We are a regional vocational training authority, and our colleges run mobile-robot classes and an annual indoor contest. We are tendering for a ready-to-run mobile robot that drives up to an object, grips it and carries it to another height.

1. Supply 300 robots a year for four years, at no more than €3,000 each including the battery.
2. It drives in any direction at 0.45 m/s or more, and turns on the spot, on flat, dry indoor floors.
3. It grips objects 5 to 65 mm wide and up to 0.3 kg. Gripping height runs from 30 mm or lower to 180 mm or higher, end to end in at most 2.5 s.
4. The gripper advances at least 80 mm while the robot stands still.
5. It must not tip when it starts or stops at full speed with the load at full reach.
6. In its starting position, loose leads stowed, it fits 600 mm long, 450 mm wide and 500 mm high. Mass is at most 8 kg.
7. The frame bolts to the kit parts our colleges own: a 48 mm grid, with a 14 mm hole in each cell and M3 fixings 12 to 16 mm from its centre.
8. It runs on our 12 V, 3 Ah NiMH packs (115 × 46 × 43.5 mm, 0.6 kg, 20 A fuse). A pack is changed without tools and lasts an 8-minute run at the worst load.
9. Our course software needs a Raspberry Pi 4.
10. An emergency stop cuts every drive but leaves the computer running. It takes a 100 N press without damage.
11. It measures its distance from a wall on its right.

Bidders should have, in house or through regular suppliers, machining, sheet metal, casting, plastics moulding, 3D printing, extrusion, gear cutting, welding, surface treatment and electronics assembly.

# The design

**What the brief loads**

I plan on 7.0 kg, plus the 0.3 kg object. Full speed reached in 0.8 s is 0.6 / 0.8 = 0.75 m/s², or 0.08 g. Half that time would give 0.15 g, close to the 0.19 g at which I estimate that the robot tips at full reach. The hard cases are the object at full reach while braking, the lift at full overhang, and a hand striking the stop.

**Layout choices**

| Choice | Taken | Weighed | Why it loses |
|---|---|---|---|
| Drive | Three omni wheels at 120° | Four wheels | Another gearmotor (0.33 kg) and wheel (0.27 kg) bring 7.6 kg of the allowed 8 before the fourth leg. Four wheels also need springing to stay on the floor |
| Lift | Toothed belt | Lead screw | 150 mm in 2.5 s is 60 mm/s, which needs a 36 mm lead at the wheel motors' 100 rpm |
| | | Motor on the carriage, climbing a rack | Puts 0.33 kg ahead of the mast, where it helps the robot tip |
| Lift motor | Upright inside the mast, with a mitre pair | Across the mast | 105 mm long against 42 mm inside |
| Gripper | One jaw sliding on a rail | Swinging fingers | At 65 mm open, fingers 94 mm long lean about 20° each and push the object out |

The colleges' grid sets the frame: 48 × 48 × 3 channel in lengths of 48, 144 and 336 mm. One profile makes all six channel pieces, which serves the price. A leg needs three cells, because the motor and its plate take 105 + 8 = 113 mm. The front wheels stand at x = 91 mm from the centre and the mast at x = 85, so the mast's weight falls almost on the front wheel line.

**Driving in any direction**

The slowest direction is along one wheel's own rim: π × 0.1 m × 100 / 60 = 0.52 m/s. An 80 mm wheel would give 0.42 and miss the target.

Starting takes 7.3 × 0.75 = 5.5 N, plus about 4 N of rolling drag. Forwards, two wheels share this at 30°: 9.5 / (2 × 0.866) × 0.05 = 0.27 N m each. The 61:1 gearmotor is rated at 1.2 N m.

Each wheel hangs on its gearbox shaft. Under hard braking a front wheel carries about half the weight, at worst on its outer row: 36 N × 42 mm / 21 mm³ = 72 MPa in the 6 mm shaft, which is still round at the gearbox. That is low, so the shaft itself needs no outer bearing.

A wheel has two rows of nine barrel rollers, staggered by 20°. Its hub's hexagon ends 0.3 mm short, so that the cap clamps the wheel.

**Lifting with an overhanging load**

A 32-tooth, 2 mm pitch pulley lifts 64 mm a turn, or 107 mm/s. The 189 mm of travel takes 1.8 s. Sixteen teeth would take 2.8 s for the asked 150 mm alone.

The moving parts are about 1.1 kg, so the dead weight is 1.4 × 9.81 = 14 N. The motor gives 1.2 N m × 0.8 / 10.2 mm = 94 N, which leaves 80 N for friction in the guide.

Two aluminium glides run on an acetal guide up the mast's front. They touch it over 72 mm of height with 0.15 mm of play, which is about 0.6 mm at the fingertips at full reach.

The mast has seven cells. With six, the lower fingers would rise to only 160 mm.

**Reach and grip**

Both axes use a 6 V servo of 1.96 N m that turns 300°, with a pinion and rack of module 1, taken as 90% efficient.

- **Reach:** 100 mm on a 40-tooth pinion takes 286°. Thirty teeth would need 306° even for the asked 80 mm. A third of stall torque gives 29 N, and starting the slide and object, under 1.4 kg, at 0.08 g takes about 1 N. The object loads the 9 mm ball rail's block with 2.9 N × 205 mm = 0.6 N m, to which the slide adds its own weight. Such a block is rated at about 7 N m.
- **Grip:** 72 mm on 32 teeth takes 258°. Holding 0.3 kg at a friction of 0.5 takes 3 N a side, or 9 N with a factor of three. A third of stall torque gives 37 N.

Each jaw has two fingers 26 mm apart, and each finger faces one at its own height, so the pinch doesn't twist the object.

**Keeping the pack's fuse whole**

Four stalled motors would draw 44 A through a 20 A fuse. The motor controller therefore chops the three wheels at 11.7 A together and the lift at 3.9 A. With servos (2.8 A) and logic (1.2 A) the pack gives 19.6 A at a full 12 V. That is only 2% under the fuse's rating: the limits' tolerance and the converters' extra draw as the pack sags are still to be worked out, and the wheels' limit lowered to suit.

The main switch feeds the computer's supply directly, and feeds the drives through the emergency stop. Plugs differ by supply, so that 12 V can't enter a signal socket.

**How the pieces are made**

| Pieces | Material | Process, and what it asks |
|---|---|---|
| Channels | 6061-T6 | Extruded, sawn, drilled, slots milled; one section |
| Deck, belly plate, flats | 6061-T6, 3 mm | Laser cut; flat outlines |
| Brackets, slide beam, panel shelf | 5052-H32, 2.3 mm | Laser cut, one bend; inside radius 2.3 mm |
| End and motor plates, gripper body, jaw, glides | 6061-T6 | Milled; hollow corners rounded for the cutter |
| Hubs, collars, finger sockets | 6061-T6 | Turned |
| Cross shafts and fingers | Stainless 420 | Turned, hardened, ground; one piece for both uses |
| Guide and racks | Acetal | Milled, toothed |
| Roller treads on cores (54) | TPU on acetal | Moulded; 16,200 a year |
| Wheel halves (12), case halves | ABS | Moulded; even walls and draft |
| Battery clips, belt clamps, sensor housing | PETG | Printed; several have 7 to 10 mm solid sections that would sink in a mould |

Gearmotors, servos, ball rails, belt, pulleys, mitre gears, bearings, switches and connectors are bought. All four gearmotors are alike.

**Leads that follow the carriage**

The servo leads hang in a sleeved loop between a clip on the mast and one on the carriage. The wheel motors' leads come up through a 34 mm bushed hole in the deck.

**Assembly and service**

1. Bolt the legs to the belly plate and lower in the motors.
2. Fit the front battery clip, deck, controllers and sensor.
3. Build the mast on the bench. Push the upper shaft back, lower the carriage over the top, then fit the head plate, upper stop, pulleys and belt.
4. Stand the mast on the base and fit the panel, wheels and battery.

Two thumb screws free the rear battery clip. The pack then swings out sideways.

**Check against the brief**

| Need | Verdict |
|---|---|
| €3,000; 300 a year for four years | Not costed. One channel section, four equal gearmotors, and moulds only for repeated pieces and cases serve it. Quotes for all 1,200 robots must settle price and capacity before we bid |
| 0.45 m/s | Met: 0.52 in the slowest direction. All three wheels driven alike turn it on the spot |
| Objects 5 to 65 mm | Met: 1 to 73 mm between the tips |
| 0.3 kg | Forces suffice; grip on real objects to be tested |
| Height 30 to 180 mm | Met: 25 to 208 at the lower fingers, between the limit switches |
| Lift in 2.5 s | Met by calculation: 1.8 s |
| Advance 80 mm | Met: 100 |
| No tipping | To be tested: 0.08 g against an estimated limit of 0.19 g at full reach; an emergency stop bypasses the ramp |
| Size | Met: about 519 × 392 × 423 mm of the allowed 600 × 450 × 500, with the two loose leads tucked under the deck |
| 8 kg | 7.0 estimated; to be weighed |
| Kit grid | Met: 48 mm cells, each with a 14 mm hole and M3 slots 12 to 16 mm from its centre |
| Pack change; 8 minutes | No tools: met. 3 Ah / 19.6 A = 9.2 min at nominal capacity; to be tested |
| Raspberry Pi 4 | Met: fitted in the main controller |
| Stop cuts drives, computer stays on | Met: motors and servos are fed through the stop, the computer ahead of it |
| 100 N press | Not met: an unheld robot rolls away or tips. Also to be tested: the panel's shelf hangs on two M3 screws |
| Wall on the right | Ultrasonic sensor fitted; range to be tested |

Weak spots, all still open. The model that follows still has all four, and they must be settled before its release:

- The panel leans 43° toward a user behind the robot, so a 100 N press pushes forwards with 68 N. Its moment about the front wheels is 11.4 N m. The weight resists with at most 7.3 × 9.81 × 91 mm = 6.5 N m, so an unheld robot rolls away or tips under that press. The stop must face straight up between the three wheels, so that a press only loads them; this needs a new panel shelf. Still to be worked out are the shelf's hold on the mast, which takes 100 N × 69 mm = 6.9 N m if the panel's middle stays where it is, and the way of the panel's leads.
- The lift has no brake. With the power cut, only gearbox friction holds 14 N × 10.2 mm = 0.14 N m. A constant-force spring from the mast's head must carry the empty carriage and slide, which leaves friction only the object's 3 N × 10.2 mm = 0.03 N m. Still to be worked out are the seat of the spring's drum and the line of its strip, clear of the belt, the upper switch and the servo leads over the whole 189 mm. Whether the lift then stays up needs a test.
- The gearbox bearings carry the wheels alone, and their life is untested. Their load must be checked against the motor maker's radial limit; if it is over, each wheel needs an outer bearing.
- The tipping margin depends on a 0.8 s ramp. The model still notes 0.4 s for the controller, which must be changed. Stopping then takes 0.6 × 0.8 / 2 = 0.24 m, twice the distance of a 0.4 s ramp. An emergency stop bypasses the ramp, so tipping must be tested that way too; if the robot tips, its front wheels must move forwards.

design.py (build123d, millimetres) builds the pieces and their assembly, and ends with product, the parts list, where each made piece names the folder of its shop programs. Its other words: bodies: what moves as one, the first standing still; joins: how the copies of a body hold; joints: a tree, each at 0 in the pose drawn; stops: copies that meet at the end of a range; couples: gears, screws, belts and cables; followers: pushed along until they touch; rolls: how it runs on the floor; cables: drawn only; order: each copy with the way it comes from, and how far; show: about six seconds of the product at work; along: threaded on before the wire is fixed; yearly: how many are made in a year; spec: the ratings, loads, sizes and flows of such a product; drives: what moves each axis; tools: tool points with their payload. Part 1 of 4:

FILE: design.py
"""Three-wheel omni contest robot from a 48 mm channel kit: belt lift, rack slide and four-finger gripper."""
from collections import defaultdict
from functools import cache
from math import acos, asin, cos, degrees, hypot, pi, radians, sin, tan

from build123d import *


# ---------------------------------------------------------------- sizes
# The kit's channel and hole pattern
CELL, WALL = 48, 3
HALF, INSIDE = CELL / 2, CELL / 2 - WALL
PLATE, FLAT_WIDTH = 3.04, 40  # 3 mm flats come from 3.04 sheet
SHEET, BEND_RADIUS = 2.28, 2.3  # bent brackets
BEARING_HOLE, SCREW_HOLE, BORDER_HOLE = 14, 3.5, 6
SLOT_INNER, SLOT_OUTER = 12, 16
END_SLOT_INSET, END_SLOT_INNER = 4, 8.5
DIAGONAL = SLOT_OUTER * cos(radians(45))
RING_FAR, RING_NEAR = SLOT_OUTER * cos(radians(22.5)), SLOT_OUTER * sin(radians(22.5))
DIAMOND, SQUARE = 14, 8.5  # where screws stand in the straight and in the diagonal slots
M3, M3_CORE, M3_CLEAR, M3_HEAD, M3_SINK = 3, 2.5, 3.4, 5.5, 6
M4, M4_CORE, M4_CLEAR, LEAD_IN = 4, 3.3, 4.5, 0.4
NUT_WASHER, TAPPING_PILOT, INSERT = 0.4, 2.3, (4, 4)  # toothed washer on the kit's nuts; hole for a 2.9 screw in plastic; M3 heat-set insert
TAP_RUNOUT, PIN_DRAFT = 1, 0.6  # drilled deeper than tapped; degrees on core pins

# Wheels
WHEEL_D, WHEEL_RADIUS, ROW_PITCH = 100, 182, 20
AXLE_Z = WHEEL_D / 2
LEGS = {"rear": 180, "right": -60, "left": 60}
ROLLERS, ROLLER_D, ROLLER_LENGTH, ROLLER_SLOT = 9, 19, 18.4, 19.8
ROLLER_CIRCLE = (WHEEL_D - ROLLER_D) / 2
CORE_D, CORE_BORE, CORE_LENGTH, CORE_RIB = 8, 3.2, 19.2, 10
PIN_D, PIN_LENGTH = 3, 26
SPOKE_RADIUS, SPOKE_THICK, RING_RADIUS, RECESS_RADIUS, WHEEL_WEB = 47.5, 4.3, 30.3, 14, 3
POCKETS, POCKET_CIRCLE, POCKET_FLATS, POCKET_DEPTH = 12, 22, 5.7, 4.5
HUB_FLATS, HUB_D, HUB_COLLAR, HUB_BORE_DEPTH = 14, 22, 10, 19
HUB_HALF, HUB_PLAY = ROW_PITCH / 2 + WHEEL_WEB, 0.05
HUB_NOSE = HUB_HALF - 0.3  # the hexagon ends short, so that the cap clamps the wheel
CAP_D = 26

# Gearmotors and their plates
MOTOR_D, GEARBOX_LENGTH, CAN_LENGTH, ENCODER_LENGTH = 37, 30, 55, 20
MOTOR_LENGTH = GEARBOX_LENGTH + CAN_LENGTH + ENCODER_LENGTH
SEAM, MOTOR_SEAMS = 0.5, (4, GEARBOX_LENGTH - 3, GEARBOX_LENGTH + CAN_LENGTH - 3)  # the gearbox's two plates and the can's crimp
MOTOR_OFFSET, MOTOR_SHAFT, MOTOR_PILOT, MOTOR_PCD = 7, 22, 12, 31  # the face of the standard 37D gearbox
MOTOR_HOLES = [(MOTOR_PCD / 2 * cos(radians(a)), MOTOR_OFFSET + MOTOR_PCD / 2 * sin(radians(a))) for a in (0, 180, 240, 300)]
END_THICK, END_WIDTH, END_TAP, MOTOR_SINK = 2 * END_SLOT_INSET, 2 * INSIDE - 0.1, 6.5, 3
END_HEIGHT = CELL - WALL

# Base
LEG_START = 14
LEG_END = LEG_START + 3 * CELL
LEG_CELLS = [LEG_START + HALF + CELL * k for k in range(3)]
BELLY_TOP, DECK_UNDER = AXLE_Z - HALF, AXLE_Z + HALF
DECK_TOP = DECK_UNDER + PLATE
BASE_REAR, BELLY_HALF, DECK_HALF, DECK_FRONT, DECK_WAIST = -156, 76, 80, 130, -66
CABLE_HOLE, CABLE_HOLE_X = 34, 16  # the leads come up through the middle of the deck
MOTOR_RELIEF = (MOTOR_LENGTH + 4, 18)  # the motors stand 1.5 above their legs, into the deck
STANDOFF_D, STANDOFF_TAP = 6.35, 10  # 6 mm standoffs come from quarter-inch rod
BATTERY, BATTERY_CELL, BATTERY_SWING = (115, 46, 43.5), 23, 14
BATTERY_AT = (-74.5, -HALF - 0.3 - BATTERY[1] / 2)
LOOSE_PLUG, LOOSE_PITCH, LOOSE_PLUGS = (14, 10, 28), 6.2, [(-243, 112, 140), (-208, 210, 150)]  # on the floor: x, y, heading
INLINE_SOCKET, INLINE_POLE = 16, (4.6, 10)  # the mate of such a plug: its length, and its two poles
CLIP_LIP, CLIP_LEAD = 8, (-7.5, 32)
CLIP_WALL, CLIP_SPAN, CLIP_SCREWS = {-1: 9, 1: 7}, {-1: (-26, 2), 1: (-26, 11)}, {-1: (-20, -3), 1: (-18, 4)}  # rear and front; the rear clip comes off past the deck's post
THUMB_HEAD = (12, 2.5)  # DIN 653 M3
RANGER_X, RANGER_Z, RANGER_PITCH, RANGER_EYE, RANGER_DEEP = -42, 48, 26, 16, 9
RANGER_FOOT = [(x, 21) for x in (-12, 12)]

# Mast and lift
MAST_X, MAST_CELLS = 85, 7
MAST_Z = [DECK_TOP + HALF + CELL * k for k in range(MAST_CELLS)]
MAST_FRONT, MAST_TOP = MAST_X + HALF, DECK_TOP + MAST_CELLS * CELL
SHAFT_D, SHAFT_FIT, SHAFT_FLAT, SHAFT_LENGTH = 6, 5.99, 2.5, 84
BEARING_FLANGE, BEARING_WIDTH, BEARING_RACE = 15, 5, 8.6
COLLAR_D, COLLAR_WIDTH = 12, 8
MODULE, BACKLASH = 1, 0.1
BEVEL_MODULE, BEVEL_TEETH, BEVEL_FACE, BEVEL_END, BEVEL_SCREW = 1.25, 20, 6, INSIDE - 1, 16.8  # a mitre pair, sized from its apex
PULLEY_TEETH, BELT_PITCH, BELT_WIDTH, BELT_THICK, BELT_TOOTH, BELT_Y = 32, 2, 10, 0.65, (0.75, 1.25), 35  # GT2
PULLEY_HUB_D, PULLEY_SCREW = 14, BELT_WIDTH / 2 + 4.5
PULLEY_RADIUS = PULLEY_TEETH * BELT_PITCH / (2 * pi) - 0.25
GUIDE_LENGTH, GUIDE_WIDTH, GUIDE_NECK, GUIDE_HEIGHT, GUIDE_HEAD = 312, 20, 12, 15, 9
GUIDE_LAND, GUIDE_TOOTHED, GUIDE_LEAD_IN = 2.5, 300, 1  # smooth lands lie this far below the tooth tips, each side of the teeth
GUIDE_SCREWS, GUIDE_TAP = [z - MAST_Z[3] for z in (*(cell + SLOT_OUTER for cell in MAST_Z[:5]), MAST_Z[-1] - SLOT_OUTER)], 10
GLIDE_LENGTH, GLIDE_DEEP, GLIDE_GAP, GLIDE_TAP = 24, 20, 1, 12
GLIDE_PLAY, GLIDE_RELIEF = 0.15, 0.5  # on the guide's milled head; round its teeth and its neck
GLIDE_HOLES = [(x, y) for x in (-RING_NEAR, RING_NEAR) for y in (-RING_FAR, RING_FAR)]
HEAD_REAR, HEAD_FRONT, HEAD_CELL = 25, 77.5, 49
HEAD_SCREWS = [(MAST_X - SLOT_INNER, 0), (MAST_X - DIAGONAL, -DIAGONAL)]
LIFT_PLATE_Z, HEAD_NOTCH = MAST_Z[-1] - HALF, 8  # the lift motor's plate; the head plate passes one of its screws

# Carriage and reach slide
CARRIAGE_Z = 326
CARRIAGE_BACK = MAST_FRONT + GLIDE_GAP + GLIDE_DEEP
CARRIAGE_X = CARRIAGE_BACK + PLATE + HALF
LOW_STOP, HIGH_STOP, BUMPER = (-SLOT_OUTER, MAST_Z[0] + HALF), (-RING_FAR, MAST_Z[-1] + RING_NEAR), (12, 5)  # y and z on the mast's web
LIFT_ENDS = (LOW_STOP[1] + BUMPER[0] / 2, HIGH_STOP[1] - M3_HEAD / 2)
LIFT_RANGE = (LIFT_ENDS[0] - (CARRIAGE_Z - GLIDE_LENGTH / 2), LIFT_ENDS[1] - (CARRIAGE_Z + CELL + GLIDE_LENGTH / 2))
SWITCH_REACH, SWITCH_PRESS, SWITCH_SLOT = 15.5, 6, 10  # a limit switch trips after half of its lever's travel, 3 before the stop, and is set along its foot's slot
SWITCH_SCREWS, LEVER_PIVOT, LEVER_TIP, LEVER_SWING = [(RING_FAR, MAST_Z[0] + RING_NEAR), (SLOT_OUTER, MAST_TOP - END_SLOT_INSET)], (13.5, 0, 2), 18, 21
ARM_THICK, ARM_Y, ARM_SCREW_Y = 10, (26.5, 47), 43
ARM_SCREWS = [(CARRIAGE_X + x, HALF) for x in (-SLOT_OUTER, SLOT_OUTER)]
LEAD_HOLES, LEAD_HOLE = [(-10, 17), (10, 17)], 9  # in the cable bracket
SLEEVE, LOOP_Z, P_CLIP_RING, P_CLIP_TAB = 7, 240, 9, 2  # the servo leads' sleeve, where its loop turns, and its two P-clips
BELT_X, TENSIONER_LENGTH, TENSIONER_GAP, NUT_POCKET = MAST_X + PULLEY_RADIUS + BELT_THICK / 2, 22, 8, (5.7, 4)
ARM_JAW, TENSION_SCREWS = BELT_X - TENSIONER_LENGTH / 2, [(BELT_X + x, BELT_Y) for x in (-6.5, 6.5)]
SERVO, SERVO_AXIS, SPLINE_D, SPLINE_TEETH = (40, 20.1, 38.3), 10, 5.9, 25
SERVO_BOSS_TOP, SPLINE_TOP, LUG_THICK, SERVO_SEAMS = 1.8, 5.3, 2.5, (12, 29)
SERVO_SHOULDER, SERVO_HUMP = (6, 2.5), 13  # the step at the case's far end, and the round hump over its first gear
SERVO_LUGS = [(SERVO_AXIS - SERVO[0] / 2 + x, y) for x in (-24, 24) for y in (-5, 5)]
FRAME, FRAME_WINDOW, EAR_D = (62, 28, 8), (41, 21), 7
FRAME_EARS = [(x, y) for x in (0, -HALF) for y in (-SLOT_OUTER, SLOT_OUTER)]
PINION_START, PINION_FACE, PINION_WIDTH, PINION_HUB_D, PINION_SEAT = 2, 9, 8, 12, 12.5  # along the servo's axis
REACH_TEETH, GRIP_TEETH = 40, 32
REACH_RADIUS, GRIP_RADIUS = MODULE * REACH_TEETH / 2, MODULE * GRIP_TEETH / 2
RACK_LENGTH, RACK_WIDTH, RACK_HEIGHT, RACK_TAP, RACK_HOLES = 144, 10, 12, 6.8, (-59, 0, 59)
REACH_RANGE, GRIP_STROKE = (-28, 72), 72
RAIL_Y, RAIL_START, RAIL_SECTION, RAIL_LENGTH, RAIL_SEAT = 2 * CELL, 85, (9, 6.5), 137, 3  # MGN9 ball rail
RAIL_HOLES = [8.5 + 20 * k for k in range(7)]
BLOCK, BLOCK_TOP, BLOCK_TAP, BLOCK_X = (29, 20, 8), 10, 3, 179  # MGN9C
BLOCK_HOLES = [(x, y) for x in (-5, 5) for y in (-7.5, 7.5)]
POST, POST_REAR, POST_TAP, POST_FLOOR = (46, 24, 23), 143.5, 8.5, 7.5
BEAM_REAR, BEAM_LENGTH, BEAM_WIDTH, BEAM_HEIGHT = 80, 149, 30, 30
BEAM_Y = CELL + REACH_RADIUS - MODULE + RACK_HEIGHT
BEAM_TOP = CARRIAGE_Z - HALF - POST[2] - BLOCK_TOP
BEAM_UNDER = BEAM_TOP - SHEET
SPACER_D, SPACER_LENGTH = 6, 5  # nylon: the stops of reach and grip, and under the servo board
BEAM_STOPS = [(BLOCK_X + side * (BLOCK[0] + SPACER_D) / 2 - end, RAIL_Y + 8) for side, end in zip((1, -1), REACH_RANGE)]
REACH_RACK_X, REACH_RACK_Z = 147, CARRIAGE_Z - INSIDE - PINION_FACE - PINION_WIDTH / 2

# Gripper: each jaw is a fork of two fingers, and each finger faces one of the other jaw; the tips open from 1 to 73 clear
FINGER_Z, JAW_Y, JAW_WIDTH, JAW_THICK, FINGER_BOSS = (231, 205), 33, 13, 14, 7
FIXED_Y = JAW_Y + JAW_WIDTH  # the fixed fork stands straight behind the moving one
SOCKET_LENGTH, SOCKET_BORE, SOCKET_SCREW, TIP_D, TIP_LENGTH = 22, 12, 16, 12, 10
GRIP_X, GRIP_Y, GRIP_Z = 199, 72, 229  # the servo's axis, on the rear face of the gripper bracket
GRIPPER_WIDTH, GRIPPER_MIDDLE, GRIP_FACE = 46, 85, GRIP_X + SHEET
GRIP_WALL, GRIP_ROOF, GRIP_FLOOR, EAR_FLOOR, GRIP_CORNER = 4, (25, 5.5), 5.5, 2.5, 5.5
GRIP_BLOCK, GRIP_BLOCK_HOLES = (40, 20, 8), [(x, y) for x in (-8, 8) for y in (-7.5, 7.5)]  # MGN9H: the block is fixed, and its rail carries the moving jaw
GRIP_RAIL_X, GRIP_RAIL_Z = GRIP_FACE + GRIP_WALL + 0.3 + GRIP_BLOCK[1] / 2, GRIP_Z + GRIP_RADIUS - MODULE + RACK_HEIGHT
GRIP_RAIL_SCREWS = [JAW_Y + y - RAIL_HOLES[0] for y in RAIL_HOLES]  # the first two hold the jaw, and the last one is the stop
GRIP_BLOCK_Y = GRIP_RAIL_SCREWS[-1] - GRIP_STROKE - (SPACER_D + GRIP_BLOCK[0]) / 2
GRIP_RACK_LENGTH, GRIP_RACK_Y = 104, GRIP_RAIL_SCREWS[4]
GRIP_RACK_HOLES = [y - GRIP_RACK_Y for y in GRIP_RAIL_SCREWS[2::2]]
JAW_FACE, JAW_HEAD, JAW_GROOVE = GRIP_RAIL_X + JAW_THICK / 2, (27, 7), (RAIL_SECTION[0] + 0.2, 1.5)  # the head's reach and its depth under the rail; the rail drops into its groove with 0.2 of room
JAW_SEAT, JAW_FINGERS = GRIP_RAIL_Z - FINGER_Z[0], [(0, z - FINGER_Z[0]) for z in FINGER_Z]
GRIP_DEEP, GRIP_POCKET = JAW_FACE - GRIP_FACE, 2 * (GRIP_RADIUS + MODULE) + 1
GRIP_SLOT, GRIP_ENDS = (GRIP_RADIUS - MODULE - 0.5, GRIP_RAIL_Z + BLOCK_TOP - GRIP_Z), (FIXED_Y - JAW_WIDTH / 2 - GRIP_Y, 28.5)  # about the servo's axis, like all that follows
GRIP_EARS, COVER_SCREWS = [(-x, y) for x, y in FRAME_EARS], [(-15, -16), (14, -16), (23, 5)]
FIXED_FINGERS = [(FIXED_Y - GRIP_Y, z - GRIP_Z) for z in FINGER_Z]
ROOF_SCREWS = [(GRIP_BLOCK_Y - GRIP_Y + x, GRIP_SLOT[1] + GRIP_ROOF[1], GRIP_RAIL_X - GRIP_FACE + y) for x, y in GRIP_BLOCK_HOLES]

# Controllers and power panel
CASE_WALL, CASE_DRAFT, CASE_CORNER, BOSS_D, BOARD, BOARD_INSET = 2, 1.5, 5, 6.6, 1.6, 2.6
NOTCH_DRAFT, NOTCH_DEEP = 3, 8  # the sides of a notch in a cover's rim lean, so that the mould shuts on a slope there
DRIVER, DRIVER_X, DRIVER_BASE, DRIVER_COVER = (130, 96), -89, 14, 13
DRIVER_HOLES = [(x, y) for x in (-57.5, 57.5) for y in (-40.5, 40.5)]
DRIVER_PANEL, DRIVER_PANEL_X = (72, 54, 0.6), 11  # the raised field on its cover
DECK_THREADS = [(DRIVER_X + x, y) for x, y in DRIVER_HOLES[2:]]  # the front screws end in the deck, 4.5 above the battery
MOTOR_PORTS = {"rear": (0, 1), "right": (0, -1), "left": (32, 1), "lift": (32, -1)}
DRIVER_SOCKETS = {"rear": (-17, 37, 0), "right": (-17, -37, 0), "left": (16, 37, 0), "lift": (16, -37, 0),
                  "bus": (-37, -38.5, 0), "limits": (56, 22, 90), "servo supply": (-54, 22, 90)}
FUSES, INLET, PORT_Y = [(-36, y) for y in (-20, -10, 0, 10, 20)], (-54, 0), 32
POLE_PITCH, POLE_HOLE, FUSE_LEGS, FUSE_HOLE = 8, 2.6, (9.92, 3.4), 1.78  # plated holes of the 30 A pole pairs and the mini blade fuses' holders
CONTROLLER, CONTROLLER_AT, CONTROLLER_LIFT, CONTROLLER_BASE, CONTROLLER_COVER = (66, 100), (18, -22), 25, 6.5, 28.5
COMPUTER_HOLES = [(x, y) for x in (-24.5, 24.5) for y in (-22.5, 35.5)]  # Raspberry Pi pattern, 49 x 58
COMPUTER_PORTS = [(-19, 14.5, 16), (-1, 14.5, 16), (17.75, 16, 13.5)]  # two USB-A stacks and RJ45: place, width, height
COMPUTER_THICK, CARRIER, CARRIER_LIFT, CARRIER_HEADER, STACK_HEADER = 1.5, (58, 88), 17.5, (-8, 12), (24.5, 6.5)
VENTS = [(x, 0, 2.5, 50) for x in range(-15, 16, 5)]  # under the computer
TOP_VENTS = [(x, -33, 2.5, 14) for x in range(-15, 16, 5)]
HEADER_BASE, HEADER_PINS = (5, 50.8, 2.5), (3.2, 49, 8.5)
CONTROLLER_SOCKETS = {"bus": (-21, -8, 90), "ranger": (-21, 10, 90), "supply": (-21, 24, 90),
                      "buttons": (14, -8, 90), "lamps": (14, 8, 90), "servos": (14, 24, 90)}
PANEL, PANEL_HEIGHT, PANEL_TILT, PANEL_AT = (74, 110), 16, 43, (49, -35, 212.5)
PANEL_HOLES = [(x, y) for y in (-47, -1, 47) for x in (-29.5, 29.5)]
PANEL_BUTTONS, PANEL_LAMPS, ROCKER_AT = [(x, -31) for x in (-16, 0, 16)], [(x, -45) for x in (-8, 8)], (0, 36)
PANEL_PORTS = {"battery": (-24, 30), "drives": (-24, 12)}
PANEL_SOCKETS = {"supply": (27, 22, 90), "buttons": (-27, -18, 90), "lamps": (27, -18, 90)}
PANEL_RIB, PANEL_RIB_PITCH = (1.5, 9), 31  # each side of the emergency stop
STOP_THREAD, STOP_CLEAR, STOP_DEEP, ROCKER_DEEP = 16, 21, 38, 17.1
SWITCH_PADS, STOP_PADS = [(x, 26) for x in (-12, 12)], [(x, 14) for x in (-12, 12)]
SHELF_LENGTH, SHELF_WIDTH, SHELF_DROP, SHELF_ROSETTE = 92, 66, 26, (0, 36)
SHELF_SCREWS = [(MAST_X - DIAGONAL, MAST_Z[2] + DIAGONAL), (MAST_X, MAST_Z[3] - SLOT_OUTER)]
SERVO_BOARD, SERVO_BOARD_Z, SERVO_BOARD_LIFT = (42, 42), MAST_Z[3] + HALF, SPACER_LENGTH
SERVO_BOARD_HOLES = [(x, 0) for x in (-SLOT_OUTER, SLOT_OUTER)]
SERVO_SOCKETS, SERVO_HEADERS = {"supply": (-11, -16, 0), "signals": (11, -16, 0)}, {"reach": (-14, 17.5), "grip": (-4, 17.5)}
# Plugs differ by supply: Molex KK 254 with four ways for signals and encoders, and with five, one a blind key, for the ranger's 5 V;
# JST VH with two ways for 12 V and with four for the bus, and 30 A pole pairs
SOCKETS = {"Signal": (10.7, 5.8, 7), "Ranger": (13.2, 5.8, 7), "Supply": (7.9, 8.5, 7), "Bus": (15.8, 8.5, 7)}
POWER_SOCKET, PLUG_TOP, POWER_PLUG_TOP = (16, 8, 20), 16, 32
# Notches in the covers' rims: x, side, width at the top, height
DRIVER_NOTCHES = [*((x, side, POWER_SOCKET[0] + 1, BOARD + POWER_SOCKET[1] + 0.5) for x, side in MOTOR_PORTS.values()), (-31, -1, 12.5, 8)]
CONTROLLER_NOTCHES = [(x, -1, width + 0.6, high + 0.5) for x, width, high in COMPUTER_PORTS]
VH_WAYS, VH_PITCH, VH_HOLE = {"Supply": 2, "Bus": 4}, 3.96, 1.7
DECK_POSTS = [(DRIVER_X + x, y) for x, y in DRIVER_HOLES[:2]] + [(-4, -70), (-4, 70)]

UP = (Align.CENTER, Align.CENTER, Align.MIN)
DOWN = (Align.CENTER, Align.CENTER, Align.MAX)
CORNER = (Align.MIN, Align.MIN)


def polar(radius, angle):
    return radius * cos(radians(angle)), radius * sin(radians(angle))


def on_leg(angle, along, across):
    (x, y), (u, v) = polar(along, angle), polar(across, angle + 90)
    return x + u, y + v


# ---------------------------------------------------------------- shared sketches and features
@cache
def rosette():
    """One cell of the kit's pattern."""
    with BuildSketch() as sketch:
        Circle(BEARING_HOLE / 2)
        with PolarLocations((SLOT_INNER + SLOT_OUTER) / 2, 8):
            SlotCenterToCenter(SLOT_OUTER - SLOT_INNER, SCREW_HOLE)
        with PolarLocations(SLOT_OUTER, 8, 22.5):
            Circle(SCREW_HOLE / 2)
    return sketch.sketch


@cache
def pattern(cells):
    """A row of cells along x, with holes on the borders and cross slots at both ends."""
    with BuildSketch() as sketch:
        with GridLocations(CELL, 0, cells, 1):
            add(rosette())
        if cells > 1:
            with GridLocations(CELL, 0, cells - 1, 1):
                Circle(BORDER_HOLE / 2)
            with GridLocations(CELL, 2 * SLOT_OUTER, cells - 1, 2):
                Circle(SCREW_HOLE / 2)
        with GridLocations(cells * CELL - 2 * END_SLOT_INSET, END_SLOT_INNER + SLOT_OUTER, 2, 2):
            SlotCenterToCenter(SLOT_OUTER - END_SLOT_INNER, SCREW_HOLE, rotation=90)
    return sketch.sketch


def holes(points, d):
    with BuildSketch() as sketch:
        with Locations(*points):
            Circle(d / 2)
    return sketch.sketch


def tapped(depth):
    """The room of a blind M3 hole, from z = 0 down."""
    with BuildPart(mode=Mode.PRIVATE) as part:
        Cylinder(M3 / 2, depth, align=DOWN)
        Cylinder(M3_CORE / 2, depth + TAP_RUNOUT, align=DOWN)
    return part.part


def cored_hole(d, height):
    """The room of a moulded hole from z = 0 up: d at its top, with draft below."""
    with BuildPart(mode=Mode.PRIVATE) as part:
        Cone(d / 2 + height * tan(radians(PIN_DRAFT)), d / 2, height, align=UP)
    return part.part


def turned(*outline):
    """Half the section of a round piece about z, from (radius, z) corners."""
    with BuildSketch(Plane.XZ, mode=Mode.PRIVATE) as sketch:
        Polygon(*outline, align=None)
    return sketch.sketch


def spur_outline(teeth):
    """Involute teeth of 20 degrees, the first one on +x."""
    pitch = MODULE * teeth / 2
    base, tip, root = pitch * cos(radians(20)), pitch + MODULE, pitch - 1.25 * MODULE
    involute = lambda r: tan(acos(min(base / r, 1))) - acos(min(base / r, 1))
    half = lambda r: degrees((pi * MODULE / 2 - BACKLASH) / (2 * pitch) + involute(pitch) - involute(r))
    edges = []
    for a in (360 / teeth * k for k in range(teeth)):
        edges += [Edge.make_three_point_arc(*(polar(r, a - half(r)) for r in (root, pitch, tip))),
                  Edge.make_line(polar(tip, a - half(tip)), polar(tip, a + half(tip))),
                  Edge.make_three_point_arc(*(polar(r, a + half(r)) for r in (tip, pitch, root))),
                  Edge.make_line(polar(root, a + half(root)), polar(root, a + 360 / teeth - half(root)))]
    return Face(Wire(edges))


def rack_gaps(length):
    """The tooth gaps of a rack along x, teeth up, pitch line on z = 0, one gap on x = 0."""
    half = lambda z: (pi * MODULE / 2 + BACKLASH) / 2 + z * tan(radians(20))
    low, high = -1.25 * MODULE, 1.2 * MODULE
    with BuildSketch(Plane.XZ, mode=Mode.PRIVATE) as sketch:
        with GridLocations(pi * MODULE, 0, 2 * int((length / 2 - 2) / (pi * MODULE)) + 1, 1):
            Polygon((-half(low), low), (half(low), low), (half(high), high), (-half(high), high), align=None)
    return sketch.sketch


def spline_outline():
    """The 25-tooth servo spline."""
    return [polar(SPLINE_D / 2 - 0.3 * (k % 2), 180 / SPLINE_TEETH * k) for k in range(2 * SPLINE_TEETH)]


def bent_angle(length, foot, upright):
    """A sheet angle along x: the foot's underside on z = 0 toward +y, the upright's back on y = 0."""
    with BuildPart(mode=Mode.PRIVATE) as part:
        with BuildSketch(Plane.YZ) as section:
            Polygon((0, 0), (foot, 0), (foot, SHEET), (SHEET, SHEET), (SHEET, upright), (0, upright), align=None)
            fillet(section.vertices().sort_by_distance((SHEET, SHEET, 0))[0], BEND_RADIUS)
            fillet(section.vertices().sort_by_distance((0, 0, 0))[0], BEND_RADIUS + SHEET)
        extrude(amount=length / 2, both=True)
        fillet(part.edges().filter_by(Axis.Z).group_by(Axis.Y)[-1] + part.edges().filter_by(Axis.Y).group_by(Axis.Z)[-1], 3)
    return part.part


def bracket(length, foot, upright, in_foot, in_upright):
    """A bent angle with the cut-outs of its two legs."""
    with BuildPart(mode=Mode.PRIVATE) as part:
        add(bent_angle(length, foot, upright))
        for plane, cuts in ((Plane.XY, in_foot), (Plane.XZ, in_upright)):
            with BuildSketch(plane):
                add(cuts)
            extrude(amount=SHEET, both=True, mode=Mode.SUBTRACT)
    return part.part


def shell(size, height, solid=False):
    """A drafted case half: its rim on z = 0, its closed side up."""
    with BuildPart(mode=Mode.PRIVATE) as part:
        with BuildSketch():
            RectangleRounded(*size, CASE_CORNER)
        extrude(amount=height, taper=CASE_DRAFT)
        fillet(part.edges().group_by(Axis.Z)[-1], CASE_WALL + 0.5)
        if not solid:
            with BuildSketch():
                RectangleRounded(size[0] - 2 * CASE_WALL, size[1] - 2 * CASE_WALL, CASE_CORNER - CASE_WALL)
            extrude(amount=height - CASE_WALL, taper=CASE_DRAFT, mode=Mode.SUBTRACT)
            fillet(part.faces().filter_by(Plane.XY).sort_by(Axis.Z)[1].edges(), 0.5)
    return part.part


def notch(size, x, side, width, high):
    """The room of a notch in the rim of a case half; it widens toward the rim."""
    with BuildPart(mode=Mode.PRIVATE) as part:
        with BuildSketch(Plane.XZ.offset(-side * size[1] / 2)):
            with Locations((x, 0)):
                Trapezoid(width + 2 * high * tan(radians(NOTCH_DRAFT)), high, 90 - NOTCH_DRAFT, align=(Align.CENTER, Align.MIN))
        extrude(amount=NOTCH_DEEP / 2, both=True)
    return part.part


def case(size, height, screws, boss_end, hole, windows=(), notches=()):
    """A case half with screw bosses down to boss_end, windows (x, y, length, width) in its top, and notches in its rim."""
    with BuildPart(mode=Mode.PRIVATE) as part:
        add(shell(size, height))
        boss = height - CASE_WALL - boss_end
        with Locations(*((x, y, boss_end) for x, y in screws)):
            Cone(BOSS_D / 2 - 0.3, BOSS_D / 2 - 0.3 + boss * tan(radians(1)), boss, align=UP)
        for x, y, length, width in windows:
            with BuildSketch(Plane.XY.offset(height - CASE_WALL)):
                with Locations((x, y)):
                    RectangleRounded(length, width, 0.5)
            extrude(amount=CASE_WALL, taper=CASE_DRAFT, mode=Mode.SUBTRACT)
        for sizes in notches:
            add(notch(size, *sizes), mode=Mode.SUBTRACT)
        with Locations(*screws):
            add(cored_hole(hole, height), mode=Mode.SUBTRACT)
    return part.part


def socket_kind(name):
    return "Supply" if "supply" in name else {"bus": "Bus", "ranger": "Ranger"}.get(name, "Signal")


def socket_windows(sockets):
    windows = []
    for name, (x, y, angle) in sockets.items():
        length, width = (size + 1.6 for size in SOCKETS[socket_kind(name)][:2])
        windows.append((x, y, width, length) if angle else (x, y, length, width))
    return windows


def bare_board(size, screws, hole, sockets, *cuts):
    with BuildPart(mode=Mode.PRIVATE) as part:
        with BuildSketch():
            RectangleRounded(*size, 3)
            add([holes(screws, hole), *cuts], mode=Mode.SUBTRACT)
            for name, (x, y, angle) in sockets.items():
                if socket_kind(name) in VH_WAYS:
                    with Locations(Pos(x, y) * Rot(0, 0, angle)):
                        with GridLocations(VH_PITCH, 0, VH_WAYS[socket_kind(name)], 1):
                            Circle(VH_HOLE / 2, mode=Mode.SUBTRACT)
        extrude(amount=BOARD)
    return part.part


def inset(size):
    return size[0] - 2 * BOARD_INSET, size[1] - 2 * BOARD_INSET


# ---------------------------------------------------------------- frame
def channel_section():
    with BuildSketch() as sketch:
        RectangleRounded(CELL, CELL, 1)
        with Locations((0, CELL - INSIDE)):
            RectangleRounded(2 * INSIDE, 2 * CELL, 0.5, mode=Mode.SUBTRACT)
    return sketch.sketch


def channel(cells):
    """Along x about its middle, open toward +z."""
    with BuildPart() as part:
        with BuildSketch(Plane.YZ):
            add(channel_section())
        extrude(amount=cells * CELL / 2, both=True)
        extrude(pattern(cells), HALF, dir=(0, 0, -1), mode=Mode.SUBTRACT)
        with BuildSketch(Plane.XZ):
            add(pattern(cells))
        extrude(amount=HALF, both=True, mode=Mode.SUBTRACT)
    return part.part


def make_channel_48():
    return channel(1)


def make_channel_144():
    return channel(3)


def make_channel_336():
    return channel(MAST_CELLS)


def make_flat_96():
    with BuildPart() as part:
        with BuildSketch():
            RectangleRounded(2 * CELL, FLAT_WIDTH, 2)
            add(pattern(2), mode=Mode.SUBTRACT)
        extrude(amount=PLATE)
    return part.part


def make_cap_plate():
    with BuildPart() as part:
        with BuildSketch():
            RectangleRounded(CELL, CELL, 2)
            add(pattern(1), mode=Mode.SUBTRACT)
        extrude(amount=PLATE)
    return part.part


def make_head_plate():
    """Anchors the carriage's leads at the top of the mast."""
    with BuildPart() as part:
        with BuildSketch() as sketch:
            with Locations((HEAD_REAR - HEAD_CELL, -HALF)):
                Rectangle(HEAD_FRONT - HEAD_REAR, CELL, align=CORNER)
            heel, *corners = sketch.vertices().sort_by_distance((-CELL, -CELL, 0))
            fillet(corners, 2)
            fillet(sketch.vertices().sort_by_distance(heel)[0], 10)
            add([rosette(), holes([(x - HEAD_CELL, z) for x, z in HEAD_SCREWS], SCREW_HOLE)], mode=Mode.SUBTRACT)
            add(holes([(MAST_X - SLOT_OUTER - HEAD_CELL, -HALF)], HEAD_NOTCH), mode=Mode.SUBTRACT)
        extrude(amount=PLATE)
    return part.part


def mirrored(half):
    return [*half, *((x, -y) for x, y in reversed(half))]


def clip_screws(end, pack=(0, 0)):
    return [(pack[0] + end * (BATTERY[0] / 2 + 0.3 + CLIP_WALL[end] / 2), pack[1] + y) for y in CLIP_SCREWS[end]]


def make_belly_plate():
    """Joins the three legs from below and carries the battery."""
    right, reach = LEGS["right"], LEG_CELLS[1] + HALF
    notch = ((BELLY_HALF - CELL) / tan(radians(-right)), -BELLY_HALF)
    with BuildPart() as part:
        with BuildSketch() as sketch:
            Polygon(*mirrored([(BASE_REAR, -BELLY_HALF), notch, on_leg(right, reach, -HALF), on_leg(right, reach, HALF), (MAST_FRONT, -HALF)]), align=None)
            fillet(sketch.vertices(), 3)
            with Locations(*(Rot(0, 0, a) * Pos(r, 0) for a in LEGS.values() for r in LEG_CELLS[:3 if a == LEGS["rear"] else 2])):
                add(rosette(), mode=Mode.SUBTRACT)
            with Locations((MAST_X, 0), *((x, y) for x in (-100, -52) for y in (-50, 50))):
                add(rosette(), mode=Mode.SUBTRACT)
            add(holes(DECK_POSTS + clip_screws(-1, BATTERY_AT) + clip_screws(1, BATTERY_AT), SCREW_HOLE), mode=Mode.SUBTRACT)
        extrude(amount=PLATE)
    return part.part


def make_deck():
    """Lies on the legs and carries the mast and both controllers; it leaves the front motors open."""
    right = LEGS["right"]
    edge = [(BASE_REAR, -CELL), (DECK_WAIST, -CELL), (DECK_WAIST, -DECK_HALF), (8, -DECK_HALF), (8, -54), (55, -54),
            on_leg(right, 104, INSIDE), (DECK_FRONT - 10, on_leg(right, 104, INSIDE)[1]), (DECK_FRONT, -70)]
    with BuildPart() as part:
        with BuildSketch() as sketch:
            Polygon(*mirrored(edge), align=None)
            fillet(sketch.vertices(), 3)
            with Locations((MAST_X, 0), (104, -50), (104, 50), (-45, 59)):
                add(rosette(), mode=Mode.SUBTRACT)
            with PolarLocations(LEG_END - END_THICK - MOTOR_LENGTH / 2, len(LEGS), right):
                RectangleRounded(*MOTOR_RELIEF, 3, mode=Mode.SUBTRACT)
            with Locations((CABLE_HOLE_X, 0)):
                Circle(CABLE_HOLE / 2, mode=Mode.SUBTRACT)
            add([holes(DECK_POSTS, SCREW_HOLE), holes(DECK_THREADS, M3)], mode=Mode.SUBTRACT)
            add(holes([(RANGER_X + x, y - DECK_HALF) for x, y in RANGER_FOOT], SCREW_HOLE), mode=Mode.SUBTRACT)
            add(holes([(CONTROLLER_AT[0] + x, CONTROLLER_AT[1] + y) for x, y in COMPUTER_HOLES], 3), mode=Mode.SUBTRACT)
        extrude(amount=PLATE)
    return part.part


def end_blank(relief=0):
    """Closes a channel: the channel's axis is z, its open side +y. Four screws come through the flanges."""
    with BuildPart(mode=Mode.PRIVATE) as part:
        with BuildSketch() as sketch:
            with Locations((-END_WIDTH / 2, -INSIDE)):
                Rectangle(END_WIDTH, END_HEIGHT, align=CORNER)
            fillet(sketch.vertices(), 2)
            if relief:
                with Locations((0, -INSIDE - relief)):
                    RectangleRounded(24, 4 * relief, 3.4, mode=Mode.SUBTRACT)
        extrude(amount=END_THICK)
        with Locations(*(Plane((side * END_WIDTH / 2, y, END_THICK / 2), z_dir=(side, 0, 0)) for side in (-1, 1) for y in (-SLOT_OUTER, SLOT_OUTER))):
            add(tapped(END_TAP), mode=Mode.SUBTRACT)
    return part.part


def make_motor_plate():
    with BuildPart() as part:
        add(end_blank())
        with Locations((0, 0, END_THICK)):
            Hole(MOTOR_PILOT / 2 + 0.1)
            with Locations(*MOTOR_HOLES):
                CounterBoreHole(M3_CLEAR / 2, M3_SINK / 2, MOTOR_SINK)
    return part.part


def make_end_plate():
    """The mast's foot and the carriage's end; the relief passes screw heads on the web."""
    with BuildPart() as part:
        add(end_blank(relief=3.5))
        Hole(BEARING_HOLE / 2)
        with PolarLocations(DIAMOND, 4):
            Hole(M3 / 2)
    return part.part


def standoff(length, thread, core):
    with BuildPart() as part:
        Cylinder(STANDOFF_D / 2, length, align=UP)
        chamfer(part.edges().filter_by(GeomType.CIRCLE), 0.3)
        with Locations(Plane.XY.offset(length), Plane(origin=(0, 0, 0), z_dir=(0, 0, -1))):
            Cylinder(thread / 2, STANDOFF_TAP, align=DOWN, mode=Mode.SUBTRACT)
            Cylinder(core / 2, STANDOFF_TAP + TAP_RUNOUT, align=DOWN, mode=Mode.SUBTRACT)
    return part.part


def make_standoff_48():
    return standoff(CELL, M3, M3_CORE)


def make_standoff_25():
    return standoff(CONTROLLER_LIFT, 2.5, 2.05)


def battery_outline(play=0):
    with BuildSketch(mode=Mode.PRIVATE) as sketch:
        with GridLocations(BATTERY_CELL, BATTERY_CELL, 5, 2):
            Circle(BATTERY_CELL / 2 + play)
        Rectangle(BATTERY[0] - BATTERY_CELL, BATTERY[1] - 3 + 2 * play)
        Rectangle(BATTERY[0] - 3 + 2 * play, BATTERY[1] - BATTERY_CELL)
    return sketch.sketch


def battery_clip(end):
    """Cups one end of the pack, whose middle is the origin. The rear one has inserts for thumb screws: it comes off when the pack is changed."""
    outer, inner = CLIP_SPAN[end]
    with BuildPart() as part:
        with Locations((end * (BATTERY[0] / 2 + 0.3 + (CLIP_WALL[end] - CLIP_LIP) / 2), (outer + inner) / 2, 0)):
            Box(CLIP_WALL[end] + CLIP_LIP, inner - outer, CELL - 0.6, align=UP)
        extrude(battery_outline(0.3), BATTERY[2] + 0.3, mode=Mode.SUBTRACT)
        extrude(holes(clip_screws(end), TAPPING_PILOT if end > 0 else M3_CLEAR), 10, mode=Mode.SUBTRACT)
        if end < 0:
            extrude(holes(clip_screws(end), INSERT[0]), INSERT[1], mode=Mode.SUBTRACT)
            with BuildSketch(Plane.YZ.offset(-BATTERY[0] / 2)):
                with Locations((CLIP_LEAD[0], CLIP_LEAD[1] + HALF / 2)):
                    SlotCenterToCenter(HALF, 12, rotation=90)  # open at the top, so that the leads lift out
            extrude(amount=15, both=True, mode=Mode.SUBTRACT)
    return part.part


def make_rear_battery_clip():
    return battery_clip(-1)


def make_front_battery_clip():
    return battery_clip(1)


def make_ranger_bracket():
    rise = RANGER_Z + CELL - DECK_TOP
    return bracket(FLAT_WIDTH, 28, 42, holes(RANGER_FOOT, SCREW_HOLE), holes([(x, rise + z) for x in (-SQUARE, SQUARE) for z in (-SQUARE, SQUARE)], SCREW_HOLE))


def make_ranger_housing():
    with BuildPart() as part:
        with BuildSketch():
            RectangleRounded(50, 25, 5)
            SlotCenterToCenter(2 * SLOT_OUTER, 9, rotation=90)
        extrude(amount=RANGER_DEEP)
        Box(45.6, 20.6, RANGER_DEEP - 2, align=UP, mode=Mode.SUBTRACT)
        with GridLocations(RANGER_PITCH, 0, 2, 1):
            Hole(RANGER_EYE / 2 + 0.3)
        with GridLocations(0, 2 * SLOT_OUTER, 1, 2):
            Hole(SCREW_HOLE / 2)
    return part.part


# ---------------------------------------------------------------- wheels
def wheel_profile():
    """The outside of a wheel half: its parting face on z = 0."""
    top = ROW_PITCH / 2
    return turned((0, 0), (SPOKE_RADIUS, 0), (SPOKE_RADIUS - 0.3, 2.6), (SPOKE_RADIUS - 1.8, SPOKE_THICK), (RING_RADIUS + 1.7, SPOKE_THICK), (RING_RADIUS, 6),
                  (RING_RADIUS - 0.3, top - 1), (RING_RADIUS - 1.3, top), (RECESS_RADIUS, top), (RECESS_RADIUS - 0.4, WHEEL_WEB), (0, WHEEL_WEB))


def nut_pockets():
    with BuildPart(mode=Mode.PRIVATE) as part:
        with BuildSketch(Plane.XY.offset(ROW_PITCH / 2)):
            with PolarLocations(POCKET_CIRCLE, POCKETS):
                RegularPolygon(POCKET_FLATS / 2 + 0.06, 6, major_radius=False)
        extrude(amount=-POCKET_DEPTH, taper=1)
    return part.part


def wheel_blank():
    """A solid wheel half with its roller slots."""
    with BuildPart(mode=Mode.PRIVATE) as part:
        revolve(wheel_profile(), Axis.Z)
        with BuildSketch():
            with PolarLocations(ROLLER_CIRCLE + 5, ROLLERS):
                RectangleRounded(ROLLER_D + 11, ROLLER_SLOT, 2.5)
        extrude(amount=ROW_PITCH / 2, taper=-1, mode=Mode.SUBTRACT)
    return part.part


def make_wheel_half():
    """Four make a wheel; each pair traps nine pins. It is cored from the parting face."""
    deep = ROW_PITCH / 2 - 2.2
    with BuildPart() as part:
        add(wheel_blank())
        revolve(turned((RECESS_RADIUS + 1.9, 0), (RING_RADIUS - 2.1, 0), (RING_RADIUS - 2.4, deep), (RECESS_RADIUS + 2.2, deep)), Axis.Z, mode=Mode.SUBTRACT)
        with PolarLocations(POCKET_CIRCLE, POCKETS):
            Cone(4.3, 4.5, deep, align=UP)
        with BuildSketch(Plane.XY.offset(deep)):
            with PolarLocations(POCKET_CIRCLE, POCKETS):
                Rectangle(14, 1.8)
        extrude(amount=-deep, taper=1)
        add(nut_pockets(), mode=Mode.SUBTRACT)
        with PolarLocations(POCKET_CIRCLE, POCKETS):
            add(cored_hole(M3_CLEAR, ROW_PITCH / 2 - POCKET_DEPTH), mode=Mode.SUBTRACT)
        with BuildSketch():
            RegularPolygon((HUB_FLATS + HUB_PLAY) / 2, 6, major_radius=False)
        extrude(amount=WHEEL_WEB, mode=Mode.SUBTRACT)
        with PolarLocations(ROLLER_CIRCLE, ROLLERS):
            Cylinder(PIN_D / 2, PIN_LENGTH + 0.2, rotation=(90, 0, 0), mode=Mode.SUBTRACT)
    return part.part


def core_profile(bore):
    """A sleeve with a rib that keys the tread."""
    end, r = CORE_LENGTH / 2, CORE_D / 2
    mouth = bore and bore / 2 + end * tan(radians(PIN_DRAFT))
    half = [(mouth, end), (r - 0.15, end), (r, 1), (CORE_RIB / 2 - 0.1, 1)]
    return turned((bore / 2, 0), *((x, -z) for x, z in half), (CORE_RIB / 2, 0), *reversed(half))


def make_roller_core():
    with BuildPart() as part:
        revolve(core_profile(CORE_BORE), Axis.Z)
    return part.part


def make_roller():
    """The barrel follows the wheel's circle."""
    end = ROLLER_LENGTH / 2
    rim = (AXLE_Z ** 2 - end ** 2) ** 0.5 - ROLLER_CIRCLE
    with BuildPart() as part:
        with BuildSketch(Plane.XZ) as sketch:
            with BuildLine():
                ThreePointArc((rim, -end), (ROLLER_D / 2, 0), (rim, end))
                Polyline((rim, end), (0, end), (0, -end), (rim, -end))
            make_face()
            fillet(sketch.vertices().group_by(Axis.X)[-1], 2)
        revolve(axis=Axis.Z)
        revolve(core_profile(0), Axis.Z, mode=Mode.SUBTRACT)
    return part.part


def make_wheel_hub():
    """A hexagon drives the wheel; a set screw in the collar bears on the shaft's flat."""
    back = -HUB_HALF - HUB_COLLAR
    with BuildPart() as part:
        with Locations((0, 0, back)):
            Cylinder(HUB_D / 2, HUB_COLLAR, align=UP)
        chamfer(part.edges().group_by(Axis.Z)[0], 0.5)
        with BuildSketch(Plane.XY.offset(-HUB_HALF)):
            RegularPolygon(HUB_FLATS / 2, 6, major_radius=False)
        extrude(amount=HUB_HALF + HUB_NOSE)
        revolve(turned((HUB_FLATS / 2 - 0.3, HUB_NOSE), (HUB_D / 2, HUB_NOSE), (HUB_D / 2, HUB_NOSE - (HUB_D - HUB_FLATS) / 2 - 0.3)), Axis.Z, mode=Mode.SUBTRACT)
        with Locations((0, 0, back)):
            Cylinder(SHAFT_D / 2, HUB_BORE_DEPTH, align=UP, mode=Mode.SUBTRACT)
        Hole(M4_CORE / 2)
        with Locations((0, 0, HUB_NOSE)):
            Cylinder(M4 / 2, STANDOFF_TAP, align=DOWN, mode=Mode.SUBTRACT)
        with Locations(Plane((0, 0, back + HUB_COLLAR / 2), z_dir=(1, 0, 0))):
            Cylinder(M4 / 2, HUB_D, align=UP, mode=Mode.SUBTRACT)
    return part.part


def make_hub_cap():
    with BuildPart() as part:
        with BuildSketch():
            Circle(CAP_D / 2)
            Circle(M4_CLEAR / 2, mode=Mode.SUBTRACT)
        extrude(amount=SHEET)
    return part.part


# ---------------------------------------------------------------- lift
def d_section(d=SHAFT_FIT, flat=SHAFT_FLAT):
    with BuildSketch(mode=Mode.PRIVATE) as sketch:
        Circle(d / 2)
        with Locations((flat, -d)):
            Rectangle(d, 2 * d, align=CORNER, mode=Mode.SUBTRACT)
    return sketch.sketch


def make_d_shaft():
    """Cross shafts and fingers; the flat faces +x."""
    with BuildPart() as part:
        Cylinder(SHAFT_FIT / 2, SHAFT_LENGTH, align=UP)
        chamfer(part.edges().filter_by(GeomType.CIRCLE), 0.4)
        extrude(d_section(SHAFT_D + 1), SHAFT_LENGTH, mode=Mode.INTERSECT)
    return part.part


def shaft_seat(length, screw_z, mouths=(), flat=False):
    """The room of a 6 mm bore with an M3 set screw on +x, and a lead-in at each of its mouths. A wheel that carries torque has a D bore."""
    with BuildPart(mode=Mode.PRIVATE) as part:
        extrude(d_section(SHAFT_D, SHAFT_FLAT + 0.03 if flat else SHAFT_D), length)
        for z in mouths:
            inward = LEAD_IN if z < length / 2 else -LEAD_IN
            revolve(turned((0, z), (SHAFT_D / 2 + LEAD_IN, z), (SHAFT_D / 2, z + inward), (0, z + inward)), Axis.Z)
        with Locations(Plane((0, 0, screw_z), z_dir=(1, 0, 0))):
            Cylinder(M3 / 2, PULLEY_HUB_D / 2 + 0.5, align=UP)
    return part.part


def make_collar():
    """Its nose, on z = 0, touches only a bearing's inner ring."""
    r = COLLAR_D / 2
    with BuildPart() as part:
        revolve(turned((0, 0), (BEARING_RACE / 2, 0), (r, 1), (r, COLLAR_WIDTH - 0.4), (r - 0.4, COLLAR_WIDTH), (0, COLLAR_WIDTH)), Axis.Z)
        add(shaft_seat(COLLAR_WIDTH, COLLAR_WIDTH / 2, (0, COLLAR_WIDTH)), mode=Mode.SUBTRACT)
    return part.part


def guide_plan():
    """The guide rack's head from above, with a lead-in at each corner."""
    with BuildSketch(mode=Mode.PRIVATE) as sketch:
        Rectangle(GUIDE_LENGTH, GUIDE_WIDTH)
        chamfer(sketch.vertices(), GUIDE_LEAD_IN)
    return sketch.sketch


def make_guide_rack():
    """The kit's long rack, its pitch line on z = 0. The glides run on the smooth lands, flanks and underside of its head, clear of the teeth."""
    land, under, foot = MODULE - GUIDE_LAND, MODULE - GUIDE_HEAD, MODULE - GUIDE_HEIGHT
    with BuildPart() as part:
        with BuildSketch(Plane.XZ) as side:
            with Locations((0, (land + under) / 2)):
                Rectangle(GUIDE_LENGTH, land - under)
            chamfer(side.vertices().group_by(Axis.Y)[-1], GUIDE_LEAD_IN)
        extrude(amount=GUIDE_WIDTH / 2, both=True)
        extrude(guide_plan(), GUIDE_HEIGHT, both=True, mode=Mode.INTERSECT)
        with Locations((0, 0, under)):
            Box(GUIDE_LENGTH, GUIDE_NECK, under - foot, align=DOWN)
        with Locations((0, 0, land)):
            Box(GUIDE_TOOTHED, GUIDE_NECK, GUIDE_LAND, align=UP)
        extrude(rack_gaps(GUIDE_TOOTHED), GUIDE_WIDTH, both=True, mode=Mode.SUBTRACT)
        with Locations(*(Plane((x, 0, foot), z_dir=(0, 0, -1)) for x in GUIDE_SCREWS)):
            add(tapped(GUIDE_TAP), mode=Mode.SUBTRACT)
    return part.part


def make_glide():
    """Along x; its back lies on z = 0 and its mouth faces -z."""
    tips = GUIDE_HEIGHT - GLIDE_GAP - GLIDE_DEEP
    with BuildPart() as part:
        Box(GLIDE_LENGTH, FLAT_WIDTH, GLIDE_DEEP, align=DOWN)
        with Locations((0, 0, tips - GUIDE_LAND + GLIDE_PLAY / 2)):
            Box(GLIDE_LENGTH, GUIDE_WIDTH + GLIDE_PLAY, GUIDE_HEAD - GUIDE_LAND + GLIDE_PLAY, align=DOWN, mode=Mode.SUBTRACT)
        with Locations((0, 0, tips + GLIDE_RELIEF)):
            Box(GLIDE_LENGTH, GUIDE_NECK + 2 * GLIDE_RELIEF, GLIDE_DEEP, align=DOWN, mode=Mode.SUBTRACT)
        with Locations(*GLIDE_HOLES):
            add(tapped(GLIDE_TAP), mode=Mode.SUBTRACT)
    return part.part


def belt_grip():
    """The room of one end of the belt: a toothed slit, and the screw that draws it shut."""
    with BuildPart(mode=Mode.PRIVATE) as part:
        with Locations((MAST_X + PULLEY_RADIUS - 0.05, BELT_Y - BELT_WIDTH / 2 - 0.3, 0)):
            Box(BELT_THICK + 0.15, CELL, ARM_THICK, align=Align.MIN)
            with Locations(*((0, 0, 0.5 + BELT_PITCH * k) for k in range(ARM_THICK // BELT_PITCH + 1))):
                Box(BELT_TOOTH[0], CELL, BELT_TOOTH[1], align=(Align.MAX, Align.MIN, Align.MAX))
        with Locations(Plane((ARM_JAW, ARM_SCREW_Y, ARM_THICK / 2), z_dir=(1, 0, 0))):
            Cylinder(M3_CLEAR / 2, TENSIONER_LENGTH / 2, align=UP)
            Cylinder(TAPPING_PILOT / 2, TENSIONER_LENGTH, align=UP)
    return part.part


def make_belt_arm():
    """Lies on the carriage and reaches back to the belt's upper end."""
    near, far = ARM_Y
    root, end = CARRIAGE_X - HALF + 3, CARRIAGE_X + INSIDE
    with BuildPart() as part:
        with BuildSketch():
            Polygon((ARM_JAW, near), (root, near), (root, HALF - 6), (end, HALF - 6), (end, HALF + 6), (root + 10, far), (ARM_JAW, far), align=None)
            add(holes(ARM_SCREWS + TENSION_SCREWS, SCREW_HOLE), mode=Mode.SUBTRACT)
        extrude(amount=ARM_THICK)
        with BuildSketch(Plane.XY.offset(ARM_THICK)):
            with Locations(*TENSION_SCREWS):
                RegularPolygon(NUT_POCKET[0] / 2, 6, major_radius=False, rotation=90)
        extrude(amount=-NUT_POCKET[1], mode=Mode.SUBTRACT)
        add(belt_grip(), mode=Mode.SUBTRACT)
    return part.part


def make_belt_tensioner():
    """Holds the belt's lower end; two screws, one each side of the belt, draw it up toward the arm, and the belt's pull keeps it on their heads."""
    with BuildPart() as part:
        with Locations((ARM_JAW, ARM_Y[0], 0)):
            Box(TENSIONER_LENGTH, ARM_Y[1] - ARM_Y[0], ARM_THICK, align=Align.MIN)
        add(belt_grip(), mode=Mode.SUBTRACT)
        extrude(holes(TENSION_SCREWS, SCREW_HOLE), ARM_THICK, mode=Mode.SUBTRACT)
    return part.part


def make_cable_bracket():
    """Stands on the upper glide's screws and takes the servo leads' loop."""
    return bracket(FLAT_WIDTH, CELL, 27, holes([(x, 28 + y) for x, y in GLIDE_HOLES], SCREW_HOLE), holes(LEAD_HOLES, LEAD_HOLE))

# ---------------------------------------------------------------- reach and grip
def servo_frame_outline():
    with BuildSketch(mode=Mode.PRIVATE) as sketch:
        with Locations((SERVO_AXIS - SERVO[0] / 2, 0)):
            RectangleRounded(*FRAME[:2], 3)
        with Locations(*FRAME_EARS):
            Circle(EAR_D / 2)
        fillet([v for v in sketch.vertices() if abs(abs(v.Y) - FRAME[1] / 2) < 0.01 and min(abs(v.X - x) for x, _ in FRAME_EARS) < EAR_D / 2], 3.3)
    return sketch.sketch


def make_servo_frame():
    """Its face lies on z = 0, about the servo's axis."""
    with BuildPart() as part:
        extrude(servo_frame_outline(), FRAME[2], dir=(0, 0, -1))
        with BuildSketch():
            with Locations((SERVO_AXIS - SERVO[0] / 2, 0)):
                RectangleRounded(*FRAME_WINDOW, 2.5)
            add(holes(FRAME_EARS + SERVO_LUGS, M3))
        extrude(amount=-FRAME[2], mode=Mode.SUBTRACT)
    return part.part


def servo_pinion(teeth):
    top = PINION_FACE + PINION_WIDTH
    with BuildPart() as part:
        with BuildSketch(Plane.XY.offset(PINION_FACE)):
            add(spur_outline(teeth))
        extrude(amount=PINION_WIDTH)
        with Locations((0, 0, PINION_START)):
            Cylinder(PINION_HUB_D / 2, PINION_FACE - PINION_START, align=UP)
        with BuildSketch():
            Polygon(*spline_outline(), align=None)  # 25T servo spline
        extrude(amount=SPLINE_TOP, mode=Mode.SUBTRACT)
        with Locations((0, 0, top)):
            CounterBoreHole(M3_CLEAR / 2, M3_SINK / 2, top - PINION_SEAT)
    return part.part


def make_servo_pinion():
    return servo_pinion(GRIP_TEETH)


def make_reach_pinion():
    return servo_pinion(REACH_TEETH)


def rack(length, width, threads):
    """Along x, teeth up, the pitch line on z = 0."""
    with BuildPart() as part:
        with Locations((0, 0, MODULE)):
            Box(length, width, RACK_HEIGHT, align=DOWN)
        extrude(rack_gaps(length), width, both=True, mode=Mode.SUBTRACT)
        with Locations(*(Plane((x, 0, MODULE - RACK_HEIGHT), z_dir=(0, 0, -1)) for x in threads)):
            add(tapped(RACK_TAP), mode=Mode.SUBTRACT)
    return part.part


def make_rack():
    return rack(RACK_LENGTH, RACK_WIDTH, RACK_HOLES)


def make_grip_rack():
    """Lies under the grip rail, which it only pushes."""
    return rack(GRIP_RACK_LENGTH, JAW_THICK, GRIP_RACK_HOLES)


POST_MIDDLE = POST_REAR + POST[0] / 2
POST_TAPS = [(CARRIAGE_X - POST_MIDDLE + x, y) for x in (-SQUARE, SQUARE) for y in (-SQUARE, SQUARE)]
POST_BORES = [(BLOCK_X - POST_MIDDLE + x, y) for x, y in BLOCK_HOLES]


def make_block_post():
    """Hangs the ball rail's block under the carriage; its top lies on z = 0."""
    with BuildPart() as part:
        with BuildSketch():
            RectangleRounded(*POST[:2], 2)
        extrude(amount=-POST[2])
        with Locations(*POST_TAPS):
            add(tapped(POST_TAP), mode=Mode.SUBTRACT)
        with Locations(*POST_BORES):
            CounterBoreHole(M3_CLEAR / 2, M3_SINK / 2, POST[2] - POST_FLOOR)
    return part.part


BEAM_MIDDLE = BEAM_REAR + BEAM_LENGTH / 2
RAIL_SCREWS = [RAIL_START + RAIL_HOLES[k] for k in (0, 2, 3, 5)]
RACK_SCREWS = [REACH_RACK_X + x for x in RACK_HOLES]


def make_slide_beam():
    in_foot = [*((x, RAIL_Y) for x in RAIL_SCREWS), *BEAM_STOPS]
    return bracket(BEAM_LENGTH, BEAM_WIDTH, BEAM_HEIGHT, holes([(x - BEAM_MIDDLE, y - BEAM_Y) for x, y in in_foot], SCREW_HOLE),
                   holes([(x - BEAM_MIDDLE, REACH_RACK_Z - BEAM_UNDER) for x in RACK_SCREWS], SCREW_HOLE))


def make_gripper_bracket():
    """Its foot hangs under the slide; its upright carries the servo."""
    across, drop = GRIPPER_MIDDLE - GRIP_Y, BEAM_UNDER - GRIP_Z
    with BuildSketch() as upright:
        add([holes([(across + x, drop + y) for x, y in FRAME_EARS], SCREW_HOLE), holes([(across, drop)], BEARING_HOLE)])
    return bracket(GRIPPER_WIDTH, 56, drop + INSIDE, holes([(GRIPPER_MIDDLE - RAIL_Y, GRIP_FACE - x) for x in RAIL_SCREWS[2:]], SCREW_HOLE), upright.sketch)


def milled_outline(corners, hollow):
    """A polygon whose hollow corners have room for the cutter."""
    with BuildSketch(mode=Mode.PRIVATE) as sketch:
        Polygon(*corners, align=None)
        for corner in corners:
            fillet(sketch.vertices().sort_by_distance((*corner, 0))[0], GRIP_CORNER if corner in hollow else 2)
    return sketch.sketch


def gripper_outline():
    """Seen from the front, about the servo's axis: a roof over the rail's block, and a column down to the lower finger."""
    (near, far), (x, y) = GRIP_ENDS, FIXED_FINGERS[1]
    eave, top = GRIP_BLOCK_Y + GRIP_BLOCK[0] / 2 - GRIP_Y, GRIP_SLOT[1] + GRIP_ROOF[1]
    hollow = [(x + FINGER_BOSS, -INSIDE), (eave, INSIDE)]
    return milled_outline([hollow[0], (far, -INSIDE), (far, INSIDE), hollow[1], (eave, top), (near, top), (near, y - FINGER_BOSS), (x + FINGER_BOSS, y - FINGER_BOSS)], hollow)
